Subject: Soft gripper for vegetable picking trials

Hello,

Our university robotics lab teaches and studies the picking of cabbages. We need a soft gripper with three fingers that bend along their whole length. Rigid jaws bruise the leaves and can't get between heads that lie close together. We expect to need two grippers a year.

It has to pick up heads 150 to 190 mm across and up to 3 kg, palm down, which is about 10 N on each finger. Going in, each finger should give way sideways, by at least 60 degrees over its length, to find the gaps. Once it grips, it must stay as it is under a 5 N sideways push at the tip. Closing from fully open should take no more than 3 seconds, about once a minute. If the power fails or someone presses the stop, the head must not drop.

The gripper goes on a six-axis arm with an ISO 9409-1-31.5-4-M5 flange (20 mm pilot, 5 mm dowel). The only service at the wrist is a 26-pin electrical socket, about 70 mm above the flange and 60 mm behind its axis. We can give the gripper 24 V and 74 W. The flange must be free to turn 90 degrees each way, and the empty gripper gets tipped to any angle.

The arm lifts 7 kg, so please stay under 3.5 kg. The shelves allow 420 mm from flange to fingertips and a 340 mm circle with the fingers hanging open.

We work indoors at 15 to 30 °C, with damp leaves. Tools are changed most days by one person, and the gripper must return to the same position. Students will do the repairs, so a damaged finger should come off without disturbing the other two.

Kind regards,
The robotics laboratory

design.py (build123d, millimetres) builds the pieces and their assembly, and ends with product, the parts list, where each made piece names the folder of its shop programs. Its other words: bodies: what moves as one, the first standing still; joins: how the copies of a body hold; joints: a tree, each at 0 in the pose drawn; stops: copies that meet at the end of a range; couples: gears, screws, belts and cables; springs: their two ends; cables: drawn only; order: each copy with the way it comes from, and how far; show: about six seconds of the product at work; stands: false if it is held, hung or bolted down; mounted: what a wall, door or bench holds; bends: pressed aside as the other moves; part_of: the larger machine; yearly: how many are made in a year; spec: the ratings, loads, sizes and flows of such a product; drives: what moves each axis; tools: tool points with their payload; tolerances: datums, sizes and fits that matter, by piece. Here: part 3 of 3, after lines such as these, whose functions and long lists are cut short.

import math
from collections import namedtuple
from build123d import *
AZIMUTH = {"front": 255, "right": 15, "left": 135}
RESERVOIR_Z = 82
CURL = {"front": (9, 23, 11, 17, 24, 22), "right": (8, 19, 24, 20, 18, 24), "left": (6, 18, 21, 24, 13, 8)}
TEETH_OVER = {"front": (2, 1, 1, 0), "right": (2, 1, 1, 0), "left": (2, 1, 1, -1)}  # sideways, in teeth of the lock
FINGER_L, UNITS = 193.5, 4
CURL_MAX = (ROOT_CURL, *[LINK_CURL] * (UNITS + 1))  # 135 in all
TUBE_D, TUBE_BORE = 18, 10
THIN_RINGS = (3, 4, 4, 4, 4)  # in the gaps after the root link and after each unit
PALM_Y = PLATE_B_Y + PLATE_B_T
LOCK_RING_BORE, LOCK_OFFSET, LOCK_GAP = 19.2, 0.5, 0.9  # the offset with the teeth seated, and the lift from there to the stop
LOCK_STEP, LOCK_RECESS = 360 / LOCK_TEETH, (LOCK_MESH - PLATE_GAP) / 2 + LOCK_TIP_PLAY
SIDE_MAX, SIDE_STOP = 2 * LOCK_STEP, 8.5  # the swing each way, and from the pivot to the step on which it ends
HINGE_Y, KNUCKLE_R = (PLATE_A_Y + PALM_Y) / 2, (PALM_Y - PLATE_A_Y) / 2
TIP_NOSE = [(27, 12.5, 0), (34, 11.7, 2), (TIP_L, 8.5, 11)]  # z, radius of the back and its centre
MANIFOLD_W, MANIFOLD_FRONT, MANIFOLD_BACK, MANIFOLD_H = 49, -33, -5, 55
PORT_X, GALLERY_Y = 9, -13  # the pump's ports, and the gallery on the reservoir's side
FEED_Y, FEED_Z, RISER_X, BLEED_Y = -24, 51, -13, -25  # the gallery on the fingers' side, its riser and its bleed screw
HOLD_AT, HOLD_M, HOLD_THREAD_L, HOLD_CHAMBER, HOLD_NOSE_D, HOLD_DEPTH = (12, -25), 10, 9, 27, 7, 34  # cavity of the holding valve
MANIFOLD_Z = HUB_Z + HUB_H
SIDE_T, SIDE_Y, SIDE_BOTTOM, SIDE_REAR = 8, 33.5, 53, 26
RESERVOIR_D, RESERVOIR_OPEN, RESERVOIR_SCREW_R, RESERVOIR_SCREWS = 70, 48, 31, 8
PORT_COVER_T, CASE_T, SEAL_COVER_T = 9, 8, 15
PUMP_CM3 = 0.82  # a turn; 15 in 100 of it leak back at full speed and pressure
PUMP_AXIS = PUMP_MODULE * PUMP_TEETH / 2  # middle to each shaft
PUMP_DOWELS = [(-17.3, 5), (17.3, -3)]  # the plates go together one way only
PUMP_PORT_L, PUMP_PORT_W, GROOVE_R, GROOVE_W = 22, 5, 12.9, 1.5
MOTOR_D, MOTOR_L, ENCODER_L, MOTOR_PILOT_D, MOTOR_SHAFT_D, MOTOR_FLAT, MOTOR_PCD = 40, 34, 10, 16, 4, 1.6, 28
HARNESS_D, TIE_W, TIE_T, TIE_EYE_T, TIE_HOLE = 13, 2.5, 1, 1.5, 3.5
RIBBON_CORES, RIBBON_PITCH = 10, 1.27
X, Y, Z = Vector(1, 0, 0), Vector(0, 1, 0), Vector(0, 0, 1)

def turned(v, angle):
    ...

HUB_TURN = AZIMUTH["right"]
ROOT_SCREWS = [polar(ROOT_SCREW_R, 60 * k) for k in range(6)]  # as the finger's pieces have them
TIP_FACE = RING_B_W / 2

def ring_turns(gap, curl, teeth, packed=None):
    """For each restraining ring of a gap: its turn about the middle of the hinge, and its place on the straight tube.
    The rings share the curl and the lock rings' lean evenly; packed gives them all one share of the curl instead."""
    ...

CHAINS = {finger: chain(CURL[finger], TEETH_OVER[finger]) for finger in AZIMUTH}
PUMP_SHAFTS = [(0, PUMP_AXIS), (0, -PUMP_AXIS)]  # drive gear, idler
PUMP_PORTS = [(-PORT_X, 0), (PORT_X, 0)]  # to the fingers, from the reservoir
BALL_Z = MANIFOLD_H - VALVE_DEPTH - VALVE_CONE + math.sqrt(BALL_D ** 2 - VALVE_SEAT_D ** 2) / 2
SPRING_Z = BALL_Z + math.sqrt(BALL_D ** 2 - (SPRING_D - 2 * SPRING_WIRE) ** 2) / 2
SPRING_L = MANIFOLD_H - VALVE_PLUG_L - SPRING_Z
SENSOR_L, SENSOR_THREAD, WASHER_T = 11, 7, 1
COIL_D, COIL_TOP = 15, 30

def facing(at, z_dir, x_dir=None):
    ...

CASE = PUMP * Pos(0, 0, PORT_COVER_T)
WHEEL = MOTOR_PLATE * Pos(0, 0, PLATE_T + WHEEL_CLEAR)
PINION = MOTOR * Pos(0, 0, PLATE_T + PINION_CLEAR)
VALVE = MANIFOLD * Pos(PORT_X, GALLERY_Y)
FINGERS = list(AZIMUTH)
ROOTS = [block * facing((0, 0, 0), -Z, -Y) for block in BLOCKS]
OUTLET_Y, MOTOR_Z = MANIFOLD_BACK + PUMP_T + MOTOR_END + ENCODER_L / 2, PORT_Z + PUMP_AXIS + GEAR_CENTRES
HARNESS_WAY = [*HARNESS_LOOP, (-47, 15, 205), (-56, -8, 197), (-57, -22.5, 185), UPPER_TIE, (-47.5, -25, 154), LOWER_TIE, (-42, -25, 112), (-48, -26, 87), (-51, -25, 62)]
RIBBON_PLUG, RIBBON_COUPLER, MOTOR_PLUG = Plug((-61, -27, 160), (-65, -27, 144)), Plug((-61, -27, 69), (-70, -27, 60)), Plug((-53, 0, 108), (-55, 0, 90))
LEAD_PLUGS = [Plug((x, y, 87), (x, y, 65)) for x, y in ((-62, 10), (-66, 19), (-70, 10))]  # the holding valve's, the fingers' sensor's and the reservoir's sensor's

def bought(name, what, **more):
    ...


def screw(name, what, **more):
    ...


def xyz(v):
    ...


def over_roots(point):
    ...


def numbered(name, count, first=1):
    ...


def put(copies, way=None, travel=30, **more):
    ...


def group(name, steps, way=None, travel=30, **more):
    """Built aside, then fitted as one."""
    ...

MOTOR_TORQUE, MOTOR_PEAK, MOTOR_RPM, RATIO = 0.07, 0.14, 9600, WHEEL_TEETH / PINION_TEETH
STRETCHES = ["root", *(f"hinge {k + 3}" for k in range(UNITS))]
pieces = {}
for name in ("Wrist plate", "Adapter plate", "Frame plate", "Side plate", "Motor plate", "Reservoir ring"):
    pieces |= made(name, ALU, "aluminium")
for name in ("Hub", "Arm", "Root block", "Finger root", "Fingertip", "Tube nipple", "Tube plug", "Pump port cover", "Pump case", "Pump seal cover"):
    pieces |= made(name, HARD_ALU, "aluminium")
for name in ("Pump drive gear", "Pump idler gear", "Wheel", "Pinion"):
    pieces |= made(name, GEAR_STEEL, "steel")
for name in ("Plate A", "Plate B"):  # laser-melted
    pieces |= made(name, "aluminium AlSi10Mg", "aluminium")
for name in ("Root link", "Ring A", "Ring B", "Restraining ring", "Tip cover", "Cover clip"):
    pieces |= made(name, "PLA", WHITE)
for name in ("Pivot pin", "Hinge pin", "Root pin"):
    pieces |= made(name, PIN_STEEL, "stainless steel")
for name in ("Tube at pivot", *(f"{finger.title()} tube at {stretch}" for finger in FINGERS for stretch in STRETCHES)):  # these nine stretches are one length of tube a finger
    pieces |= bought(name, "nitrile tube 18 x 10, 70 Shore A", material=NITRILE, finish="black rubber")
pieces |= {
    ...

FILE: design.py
    **bought("Pivot insert", "INSERT M2.5x3"), **bought("E-clip", "DIN6799 1.9"), **bought("Relief ball", "BALL 3.5"), **bought("Clip nut", "ISO4032 M3"),
    **bought("Pivot screw", "ISO10642 M2.5x10"), **screw("Tip screw", "ISO10642 M2x6"), **bought("Root screw", "ISO4762 M2.5x10"), **screw("Motor screw", "ISO10642 M3x10"),
    **screw("Wheel set screw", "ISO4026 M3x4"), **screw("Pinion set screw", "ISO4026 M2.5x3"), **screw("Drilling plug", "ISO4026 M4x5"), **screw("Plug screw", "ISO4762 M3x14"),
    **screw("Pump screw", "ISO4762 M4x40"), **screw("Cover screw", "ISO4762 M3x8"), **screw("Arm screw", "ISO4762 M3x10"), **screw("Hub screw", "ISO4762 M4x20"),
    **screw("Reservoir screw", "ISO4762 M3x10"), **bought("Clip screw", "ISO4762 M3x20"), **screw("Side screw", "ISO4762 M4x14"), **screw("Frame screw", "ISO4762 M4x12"),
    **bought("Lip screw", "ISO7380 M4x12"), **screw("Wrist screw", "ISO4762 M5x14", hosted=True), **screw("Adapter screw", "ISO4762 M5x12"), **screw("Long adapter screw", "ISO4762 M5x16"),
    **screw("Tie screw", "ISO4762 M4x6")}

# ---- The drive unit
# The drilling plugs go in with thread sealant; the pivot screws, the gears' set screws, the clip's nut and the reservoir's neck with thread lock.
bodies = {"frame": ["Manifold-1"], "pump": ["Pump drive gear-1", "Wheel-1", "Wheel set screw-1"], "idler": ["Pump idler gear-1"],
          "motor": ["Motor shaft-1", "Pinion-1", "Pinion set screw-1"], "relief ball": ["Relief ball-1"]}
joins = [*([bush, cover, "press"] for bush, cover in zip(numbered("Pump bush", 4), ["Pump port cover-1"] * 2 + ["Pump seal cover-1"] * 2)),
         ["Shaft seal-1", "Pump seal cover-1", "press"], *([dowel, "Wrist plate-1", "press"] for dowel in numbered("Wrist dowel", 2)), *([dowel, "Pump case-1", "press"] for dowel in numbered("Pump dowel", 2)),
         *([dowel, host, "press"] for dowel, host in zip(numbered("Dowel", 12), sorted(2 * numbered("Arm", 3)) + 2 * ["Hub-1"] + 4 * ["Manifold-1"])),
         ["Cover clip-1", "Splash cover-1", "clamp"], ["Splash cover-1", "Reservoir ring-1", "clamp"],  # one clamp: the clip's screw draws the film onto the ring
         ["Cable tie-1", "Side plate-1", "tie"]]
RELIEF_LIFT = 1  # the flow lifts the ball by 0.2 at most, and only the spring ends its travel
joints = [{"name": "pump", "type": "hinge", "on": "frame", "moves": "pump", "at": xyz(WHEEL.position), "axis": xyz(Y)},
          {"name": "idler", "type": "hinge", "on": "frame", "moves": "idler", "at": xyz((CASE * Pos(*PUMP_SHAFTS[1])).position), "axis": xyz(Y)},
          {"name": "motor", "type": "hinge", "on": "frame", "moves": "motor", "at": xyz(PINION.position), "axis": xyz(Y)},
          {"name": "relief", "type": "slide", "on": "frame", "moves": "relief ball", "at": xyz((VALVE * Pos(0, 0, BALL_Z)).position), "axis": xyz(Z), "range": [0, RELIEF_LIFT], "holds_by": "load"}]

order = [put("Manifold-1"), put("Holding valve-1", Z, 40), put("Bonded seal-2", Z), put("Pressure sensor-2", Z), put("Relief ball-1", Z), put("Relief spring-1", Z), put(numbered("Screw plug", 2), Z),
         put("Bonded seal-1", X), put("Pressure sensor-1", X), put(["Drilling plug-7", *numbered("Dowel", 2, 11)], X), put("Bonded seal-3", -X), put("Fill coupling-1", -X), put(["Screw plug-3", *numbered("Dowel", 2, 9)], -X),
         *group("hub", [put("Hub-1"), *(put(f"Drilling plug-{k + 1}", -turned(X, HUB_TURN + 120 * k)) for k in range(3)), put(numbered("Dowel", 2, 7), Z), put("Port O-ring-7", Z)], -Z),
         put(numbered("Hub screw", 4), -Z, 40)]
for f, finger in enumerate(FINGERS):
    out = turned(X, AZIMUTH[finger])
    order += [*group(f"{finger} arm", [put(f"Arm-{f + 1}"), put([f"Dowel-{2 * f + 1}", f"Port O-ring-{2 * f + 1}"], -out), put([f"Dowel-{2 * f + 2}", f"Port O-ring-{2 * f + 2}"], out)], out),
              put(numbered("Arm screw", 4, 8 * f + 1), out, 15), put(f"Root block-{f + 1}", out), put(numbered("Arm screw", 4, 8 * f + 5), -out, 15), put(f"Drilling plug-{f + 4}", out)]
order += [*group("pump", [put("Pump port cover-1"), put(numbered("Pump bush", 2), Y), put(numbered("Pump dowel", 2), Y), put("Pump O-ring-1", Y), put("Pump case-1", Y), put("Pump drive gear-1", Y), put("Pump idler gear-1", Y),
                          *group("seal cover", [put("Pump seal cover-1"), put(numbered("Pump bush", 2, 3), -Y), put("Shaft seal-1", Y), put("Pump O-ring-2", -Y)], Y, 45), put(numbered("Port O-ring", 2, 8), -Y)], Y, 40),
          *group("motor", [put("Motor plate-1"), put(["Motor-1", "Motor shaft-1"], -Y), put(numbered("Motor screw", 3), Y)], Y, 60), put(numbered("Pump screw", 4), Y, 50),
          put("Pinion-1", Y), put("Pinion set screw-1", -X, 10), put("Wheel-1", Y), put("Wheel set screw-1", -X, 10), put("Gear cover-1", Y), put(numbered("Cover screw", 4), Y)]


# ---- The fingers
def axes(place):
    plane = Plane(place)
    return plane.x_dir, plane.y_dir, plane.z_dir


def ring_names(f, gap):
    return numbered("Restraining ring", THIN_RINGS[gap], sum(THIN_RINGS) * f + sum(THIN_RINGS[:gap]) + 1)


def rings_follow(f, gap, curl, teeth, packed=None):
    """The joint values with which the restraining rings of a gap follow the tube to these angles."""
    finger, values = FINGERS[f], {}
    middle = ROOTS[f] * CHAINS[finger].knuckles[gap] * Pos(0, HINGE_Y, 0)
    normal = axes(middle)[2]
    ball = middle.inverse() * facing(middle.position, normal, normal.cross(min((X, Y, Z), key=lambda e: abs(e.dot(normal)))))
    for ring, (drawn, _), (aim, _) in zip(ring_names(f, gap), ring_turns(gap, CURL[finger], TEETH_OVER[finger]), ring_turns(gap, curl, teeth, packed)):
        angles = (ball.inverse() * aim * drawn.inverse() * ball).orientation
        values |= {f"{ring}.{way}": round(angle, 1) for way, angle in zip(("tilt", "lean", "turn"), angles)}
    return values


def pose(f, curl, teeth):
    """The joint values of a finger with these angles."""
    finger, values = FINGERS[f], {}
    for k, angle in enumerate(curl):
        values[f"{finger} curl {k + 1}"] = angle - CURL[finger][k]
    for k, count in enumerate(teeth):
        values[f"{finger} sideways {k + 1} A"] = values[f"{finger} sideways {k + 1} B"] = LOCK_STEP * (count - TEETH_OVER[finger][k]) / 2
    for gap in range(len(THIN_RINGS)):
        values |= rings_follow(f, gap, curl, teeth)
    return values


def joint(name, kind, on, moves, place, axis, **more):
    return {"name": name, "type": kind, "on": on, "moves": moves, "at": xyz((place * Pos(0, HINGE_Y)).position), "axis": xyz(axis), **more}


# The controller has one axis, the pump. It fills all three tubes, and each tube works all six hinges of its finger, which share out the curl between their stops as the work lets them.
# The swollen tube thrusts with 380 N at working pressure: 6.3 N m on a straight hinge, and 31 MPa in the plates of a finger that is blocked straight (36 at the relief valve's pressure).
# The stretched rubber takes all of that at a hinge's stop, and leaves the 1.1 N m of the rated load at 20 degrees. The controller gives a straight finger a third of the pressure, and all of it from half its curl on.
PRESSURE = 1.5  # MPa
CURL_CM3, SWELL_CM3 = math.pi * TUBE_D ** 2 / 4 * HINGE_Y * math.radians(1) / 1000, 11  # for each degree, and until the three tubes fill their lock rings and the gaps between the rings: 41 for full curl, in 2.2 s
drives = [{"joint": "pump", "by": ["Motor-1", "Motor shaft-1"], "rated": round(0.95 * RATIO * MOTOR_TORQUE, 2), "peak": round(0.95 * RATIO * MOTOR_PEAK, 2), "speed": 6 * MOTOR_RPM / RATIO, "brake": False}]
unlocked, stops = {}, []

for f, (finger, root, links) in enumerate(zip(FINGERS, ROOTS, CHAINS.values())):
    n, tubes = f + 1, [f"{finger.title()} tube at {stretch}-1" for stretch in STRETCHES]
    kinks = numbered("Tube at pivot", UNITS, UNITS * f + 1)
    pins = [f"Root pin-{n}", *numbered("Hinge pin", UNITS + 1, (UNITS + 1) * f + 1)]
    clips = [numbered("E-clip", 2, 2 * pin + 1) for pin in (f, *(len(FINGERS) + (UNITS + 1) * f + k for k in range(UNITS + 1)))]
    forks = [f"{finger} root link", *(f"{finger} plate A {k + 1}" for k in range(UNITS)), f"{finger} tip"]  # the two sides of each hinge
    knuckles = ["frame", forks[0], *(f"{finger} plate B {k + 1}" for k in range(UNITS))]
    bodies |= {forks[0]: [f"Root link-{n}"], forks[-1]: [f"Fingertip-{n}", f"Tip cover-{n}", f"Tube plug-{n}", f"Plug screw-{n}", *numbered("Tip screw", 2, 2 * f + 1)]}
    # Either end of the tube is held by its wall, which is squeezed to little over half on each rib.
    joins += [[tubes[k], f"{piece}-{n}", "press"] for k, piece in ((0, "Tube nipple"), (0, "Finger root"), (0, "Root link"), (-1, "Tube plug"), (-1, "Fingertip"))]
    # Both plates swing on the pin that is fixed in ring A, and ring B shifts across ring A as the lock opens. Only the work swings a pivot, and only the oil shuts its teeth.
    for k, teeth in enumerate(TEETH_OVER[finger]):
        u, ring_a, ring_b, lock = UNITS * f + k + 1, f"{finger} ring A {k + 1}", f"{finger} ring B {k + 1}", f"{finger} lock {k + 1}"
        bodies |= {forks[k + 1]: [f"Plate A-{u}", kinks[k]], knuckles[k + 2]: [f"Plate B-{u}"], ring_a: [f"Ring A-{u}", f"Pivot insert-{u}", f"Pivot pin-{u}", f"Pivot screw-{u}"], ring_b: [f"Ring B-{u}"]}
        joins.append([f"Pivot insert-{u}", f"Ring A-{u}", "press"])  # knurled, and melted in
        pivot, palm, centred = root * links.groups[k], axes(root * links.groups[k])[1], [0 if i == k else count for i, count in enumerate(TEETH_OVER[finger])]
        free = {lock: LOCK_GAP, **{f"{finger} curl {i + 1}": CURL_MAX[i] - CURL[finger][i] for i in (k + 1, k + 2)},
                **rings_follow(f, k, CURL_MAX, centred, packed=0), **rings_follow(f, k + 1, CURL_MAX, centred, packed=0.4)}
        swing = {"range": [(way * SIDE_MAX - LOCK_STEP * teeth) / 2 for way in (-1, 1)], "after": free, "holds_by": [f"Plate A-{u}", f"Plate B-{u}"]}
        joints += [joint(f"{finger} sideways {k + 1} A", "hinge", forks[k + 1], ring_b, pivot, -palm, **swing),
                   joint(lock, "slide", ring_b, ring_a, pivot, palm, range=[0, LOCK_GAP], holds_by="load"),
                   joint(f"{finger} sideways {k + 1} B", "hinge", ring_a, knuckles[k + 2], pivot, -palm, **swing)]
        unlocked[lock] = LOCK_GAP
        stops.append({"joint": lock, "at": LOCK_GAP, "between": [f"Ring A-{u}", f"Plate A-{u}"]})
    # The curl hinges, from the tip in. Each runs on its pin. What flexes is the tube, which bends and lengthens across it
    for k, (curl, most) in reversed(list(enumerate(zip(CURL[finger], CURL_MAX)))):
        name, hinge = f"{finger} curl {k + 1}", root * links.hinges[k]
        joints.append(joint(name, "hinge", knuckles[k], forks[k], hinge, -axes(hinge)[0], range=[-curl, most - curl], flexes=tubes[max(k - 1, 0)], holds_by="load",
                            after=rings_follow(f, k - 1, CURL_MAX, TEETH_OVER[finger], packed=0) if k else {}))
        stops += [{"joint": name, "at": angle - curl, "between": [bodies[forks[k]][0], bodies[knuckles[k]][0] if k else f"Finger root-{n}"]} for angle in (0, most)]
        bodies[forks[k]] += [pins[k], *clips[k]]
    for gap, place in enumerate(links.knuckles):
        bodies[knuckles[gap + 1]].append(tubes[gap])
        for ring in ring_names(f, gap):
            bodies[ring] = [ring]
            joints.append(joint(ring, "ball", knuckles[gap + 1], ring, root * place, axes(root * place)[2], slack=True))

    # The rings go on with soapy water, and are spaced with a feeler before it dries.
    order += [*group(f"{finger} tube", [put(tubes + kinks), put(f"Tube nipple-{n}", Z, 12), put(f"Port O-ring-{9 + n}", Z, 5)], -Z),
              put(f"Finger root-{n}", along=tubes[0]), put(numbered("Root screw", len(ROOT_SCREWS), len(ROOT_SCREWS) * f + 1), -Z, 14), put(f"Root link-{n}", along=tubes[0])]
    for k, hinge in enumerate(links.hinges):
        across, palm, onward = axes(root * hinge)
        if k:
            order += [put(ring, along=tubes[k - 1]) for ring in ring_names(f, k - 1)]
        if 0 < k <= UNITS:
            u = UNITS * f + k
            order += [*group(f"{finger} lock rings {k}", [put(f"Ring A-{u}"), put(f"Pivot insert-{u}", palm, 5), put(f"Ring B-{u}", palm)], along=tubes[k - 1]),
                      put(f"Plate A-{u}", axes(root * links.knuckles[k - 1])[1], 10), put(f"Plate B-{u}", palm, 10), put(f"Pivot pin-{u}", palm, 12), put(f"Pivot screw-{u}", palm, 12)]
        elif k:
            order += [put(f"Tube plug-{n}", onward, 12), put(f"Fingertip-{n}", onward, 25), put(f"Plug screw-{n}", onward, 16), put(f"Tip cover-{n}", onward, 22), put(numbered("Tip screw", 2, 2 * f + 1), -palm, 10)]
        order += [put(pins[k], across, 40), put(clips[k], -onward, 4)]

order += [put("Side plate-1", -X), put(numbered("Side screw", 3), -X), put("Side plate-2", X), put(numbered("Side screw", 3, 4), X),
          *group("adapter", [put("Adapter plate-1"), put("Frame plate-2", -Z), put(numbered("Lip screw", 3, 4), -Z)], Z, 70), put(numbered("Frame screw", 4, 5), Y),
          put("Frame plate-1", -Y), put(numbered("Frame screw", 4), -Y), put(numbered("Lip screw", 3), -Z),
          put("Neck O-ring-1", -Y), put("Reservoir base-1", -Y), put("Reservoir sheet-1", -Y), put("Reservoir ring-1", -Y), put(numbered("Reservoir screw", RESERVOIR_SCREWS), -Y),
          put("Splash cover-1", -Y), put("Cover clip-1", -Y), put("Clip screw-1", X), put("Clip nut-1", -X),
          # With the holding valve switched on and the pump creeping, the circuit is evacuated and then filled through the fill coupling, until the dome stands 30 high with the fingers limp.
          # The last air leaves the hanging fingers by the bleed screw, and the reservoir by the coupling with the dome held downward.
          *group("wrist", [put("Wrist plate-1"), put("Wrist dowel-1", Z), put("Wrist dowel-2", -Z), put(numbered("Wrist screw", 4), -Z)], Z),
          put([*numbered("Adapter screw", 3), "Long adapter screw-1"], -Z, 20), put("Eye tie-1", -Z, 10), put("Tie screw-1", -Z, 10), put(["Cable tie-1", "Ribbon tie-1"], in_place="tied"),
          put(numbered("Lead plug", 3), Y), put(["Wrist plug-1", "Ribbon plug-1", "Ribbon coupler-1", "Motor plug-1"], -X, 40)]


# ---- The cables
def cable(d, finish, way):
    way = [Vector(point) for point in way]
    heading = lambda k: (way[min(k + 1, len(way) - 1)] - way[max(k - 1, 0)]).normalized()
    return {"d": d, "finish": finish, "through": [["frame", over_roots(point), xyz(heading(k))] for k, point in enumerate(way)]}


def side_by_side(d, finishes, way):
    """Cores that lie next to each other; each point of the way comes with the direction of the row."""
    return [cable(d, finish, [Vector(point) + Vector(row).normalized() * d * (k - (len(finishes) - 1) / 2) for point, row in way]) for k, finish in enumerate(finishes)]


RIBBON = ["#8e2a2a plastic"] + ["#6f7a72 plastic"] * (RIBBON_CORES - 1)
RED, BLACK, ORANGE = "#a01820 plastic", "black plastic", "#d08a20 plastic"
FRONT_GAP = -SIDE_Y - 1.3  # between the side plates' edges and the reservoir
LOW_LEAD, HIGH_LEAD, VALVE_LEAD = (MANIFOLD_W / 2 + WASHER_T + SENSOR_L, GALLERY_Y, RESERVOIR_Z), (RISER_X, FEED_Y, MANIFOLD_Z + MANIFOLD_H + WASHER_T + SENSOR_L), (*HOLD_AT, MANIFOLD_Z + MANIFOLD_H + COIL_TOP)

# Rails, all from the cabinet through the wrist plug and the harness:
#   24 V, 10 A supply, fused, behind the contactor of the carrier's stop circuit -> current-controlled servo drive -> three phases, 3.5 A rated and 7 A peak (0.75 mm2, motor plug)
#   the same 24 V behind the contactor, 0.17 A -> the controller's 0.5 A output with its freewheel diode -> holding valve (first lead plug), on only while the pump turns
#   5 V, 0.1 A from the servo drive -> encoder (ribbon, coupler, ribbon plug) and Hall sensors (red five-core lead) -> the drive's feedback inputs
#   24 V, 0.04 A logic supply -> two 4 to 20 mA loops, fingers' side and reservoir's side (second and third lead plug) -> the controller's current inputs
# The hand has no brake, fan or button of its own. The stop button on the carrier's pendant opens the contactor and the drive's enable:
# the motor stops, the holding valve springs shut, and the oil that it shuts in keeps the grip and the locks.
cables = [
    cable(HARNESS_D, "black rubber", HARNESS_WAY),
    cable(5, "black rubber", [(-56, -26, 175), (-58, -27, 168), RIBBON_PLUG.upper]),
    *side_by_side(RIBBON_PITCH, RIBBON, [(RIBBON_PLUG.lower, Y), ((-69, -27, 128), (0.5, 1, 0)), ((-76, -27, 107), (1, 0.9, 0)), ((-79, -27, 87), (0.8, 1, 0)), ((-79, -26, 70), (0.3, 1, 0)), ((-78, -28, 62), Y), ((-74, -28, 59), Y), (RIBBON_COUPLER.lower, Y)]),
    *side_by_side(RIBBON_PITCH, RIBBON, [((MOTOR_D / 2, OUTLET_Y, MOTOR_Z), Y), ((32, OUTLET_Y, 115.5), Y), ((41, OUTLET_Y, 111), Y), ((47.5, -12.5, 113), Y), ((50.5, -13, 122), (0.1, 1, -0.1)), ((57, -14, 130), (0.2, 1, -0.5)), ((66, -16, 129), (-0.3, 1, -0.4)), ((70, -20, 119), (-0.7, 1, 0)),
                                         ((64, -26, 106), (-0.8, 0.7, 0.6)), ((50, -32, 97), (-0.4, 0.3, 1)), ((36, FRONT_GAP, 96), Z), ((15, FRONT_GAP, 102), Z), ((-15, FRONT_GAP, 102), Z), ((-33, FRONT_GAP, 92), (-1, 0, 0.8)),
                                         ((-39, FRONT_GAP, 75), -X), ((-42, -41, 62), (-1, -0.3, -0.2)), ((-53, -43, 63), (-0.3, -1, -0.3)), ((-56, -39, 74), -Y), ((-58, -30, 75), -Y), (RIBBON_COUPLER.upper, -Y)]),
    cable(2.2, RED, [(MOTOR_D / 2, OUTLET_Y, MOTOR_Z - 2), (32, OUTLET_Y, 113), (41, OUTLET_Y, 108.5), (49.5, -12.5, 111.5), (53, -14, 119), (58, -18, 121), (60, -24, 116), (56, -31, 109), (47, -36, 105), (34, -37.3, 103), (0, -37.3, 104), (-30, -37.3, 97), (-40, -37.3, 80), (-37, -36, 55), (-43, -31, 48), (-50, -27, 52), (-51, -27, 62)]),
    *side_by_side(1.8, [ORANGE, BLACK, RED], [((-MOTOR_D / 2, OUTLET_Y, MOTOR_Z), Y), ((-36, -10, 119), Y), ((-48, -3, 117), Y), (MOTOR_PLUG.upper, Y)]),
    *side_by_side(1.8, [ORANGE, BLACK, RED], [(MOTOR_PLUG.lower, Y), ((-57, 0, 75), Y), ((-61, -4, 59), Y), ((-60, -14, 52), Y), ((-56, -22, 54), Y), ((-52, -24, 62), Y)]),
    *side_by_side(1.2, [BLACK, RED], [(VALVE_LEAD, Y), ((9, -25, 133), Y), ((-2, -24, 136), Y), ((-17, -20, 134), Y), ((-28, -13, 132), Y), ((-38, -4, 127), Y), ((-47, 9, 112), Y), ((-59, 10, 98), Y), (LEAD_PLUGS[0].upper, Y)]),
    *side_by_side(1.2, [BLACK, RED], [(HIGH_LEAD, Y), ((-14, -23.5, 117), Y), ((-20, -20, 126), Y), ((-28, -14, 127), Y), ((-37, -4, 123), Y), ((-44, 13, 111), Y), ((-52, 19, 103), Y), ((-63, 19, 96), Y), (LEAD_PLUGS[1].upper, Y)]),
    *(cable(1.2, finish, [Vector(LOW_LEAD) - Z * drop / 2, (41, -9, 81 - drop), (38, 4, 74 - drop), (35 + drop, 20, 58), (36 + drop, 23 + drop, 49), (28, 24 + drop, 43),
                          (16, 24 + drop, 42.6), (0, 24 + drop, 42.6), (-16, 24 + drop, 42.6), (-30, 24 + drop, 43), (-46, 25 + drop, 53), (-55, 26 + drop, 75), (-60, 25 + drop, 95), (-68, 15 + drop, 98),
                          Vector(LEAD_PLUGS[2].upper) + Y * (drop - 1)]) for drop, finish in ((0, BLACK), (2, RED))),
    *(cable(2.5, BLACK, [plug.lower, Vector(plug.lower) + (0, -2, -10), (-58 - 2 * k, -3, 48 - 2 * k), (-49 - 2.5 * k, -15, 49 - 2 * k), (-47 - 2.5 * k, -21.5, 55), (-47.5 - 2.5 * k, -22.5, 62)]) for k, plug in enumerate(LEAD_PLUGS))]


def all_fingers(curl, twist):
    """Joint values with each finger at these shares of its curl and twist; a curl over 1 goes that far on toward the limit."""
    angles = lambda finger: [curl * angle if curl <= 1 else angle + (curl - 1) * (most - angle) for angle, most in zip(CURL[finger], CURL_MAX)]
    return {name: value for f, finger in enumerate(FINGERS) for name, value in pose(f, angles(finger), [twist * count for count in TEETH_OVER[finger]]).items()}


def oil_at(place, *point):
    return xyz((place * Pos(*point)).position)


PUMP_TURNS = round((CURL_CM3 * sum(map(sum, CURL.values())) + SWELL_CM3) / PUMP_CM3)
locked = dict.fromkeys(unlocked, 0)
PADS = [xyz((root * links.tip * Pos(0, PALM_Y, TIP_NOSE[1][0])).position) for root, links in zip(ROOTS, CHAINS.values())]
product = {
    "name": "Three-finger hydraulic soft robot hand (continuum gripper with twist-locking fingers)",
    "yearly": 2,
    "pieces": pieces,
    "bodies": bodies,
    "joins": joins,
    "joints": joints,
    "couples": [{"follows": "motor", "drive": "pump", "ratio": -RATIO, "between": ["Pinion-1", "Wheel-1"]},
                {"follows": "idler", "drive": "pump", "ratio": -1, "between": ["Pump idler gear-1", "Pump drive gear-1"]}],
    "springs": [{"copy": "Relief spring-1", "from": ["frame", xyz((VALVE * Pos(0, 0, SPRING_Z + SPRING_L)).position)], "to": ["relief ball", xyz((VALVE * Pos(0, 0, SPRING_Z)).position)]}],
    "stops": stops,
    "bends": [[tube, ring] for tube, ring in zip(numbered("Tube at pivot", UNITS * len(FINGERS)), numbered("Ring A", UNITS * len(FINGERS)))],  # an opening lock presses the tube aside
    "drives": drives,
    "tools": [{"on": f"Tip cover-{f + 1}", "at": at, "payload_kg": 1} for f, at in enumerate(PADS)],  # one cabbage of 3 kg
    "cables": cables,
    "order": order,
    "show": [{"move": {"pump": 50 * PUMP_TURNS} | all_fingers(1.6, 1), "seconds": 0.6},
             {"move": {"pump": -180 * PUMP_TURNS} | all_fingers(0.5, 1), "seconds": 1.2},
             {"move": {"pump": -200 * PUMP_TURNS} | unlocked, "seconds": 0.3},
             {"move": {"pump": -360 * PUMP_TURNS} | all_fingers(0, 0), "seconds": 1.3},
             {"move": {"pump": -200 * PUMP_TURNS} | all_fingers(0.5, 1), "seconds": 1.5},
             {"move": {"pump": -180 * PUMP_TURNS} | locked, "seconds": 0.3},
             {"move": {"pump": 0} | all_fingers(1, 1), "seconds": 1}],
    "stands": False,
    "mounted": ["Wrist plate-1", "Wrist plug-1"],  # on the carrier's flange, and in the socket in its wrist
    "part_of": "six-axis robot arm",
    "tolerances": {"Pump case": {"general": "ISO 2768-fH", "datums": [[GROOVE_R, PUMP_AXIS, 0], [*PUMP_DOWELS[0], CASE_T / 2], [*PUMP_DOWELS[1], CASE_T / 2]],
                                 "features": [{"at": [GROOVE_R, PUMP_AXIS, CASE_T], "place": 0.02, "ra": 0.8}]},  # its thickness sets the gears' end play
                   "together": [["Pump port cover", "Pump case"], ["Pump seal cover", "Pump case"], ["Manifold", "Hub"], ["Manifold", "Side plate"]]},
    "spec": {"grams": 3100, "volts": 24, "watts": 74,
             "loads": [{"on": f"Tip cover-{f + 1}", "newtons": 10, "way": xyz(-Z), "at": at} for f, at in enumerate(PADS)],
             "flows": [{"of": "hydraulic oil", "bar": 10 * PRESSURE, "in": oil_at(CASE, *PUMP_PORTS[0], CASE_T / 2), "out": oil_at(root * links.tip, 0, 0, TIP_FACE), "bore": 2.5} for root, links in zip(ROOTS, CHAINS.values())]},
}
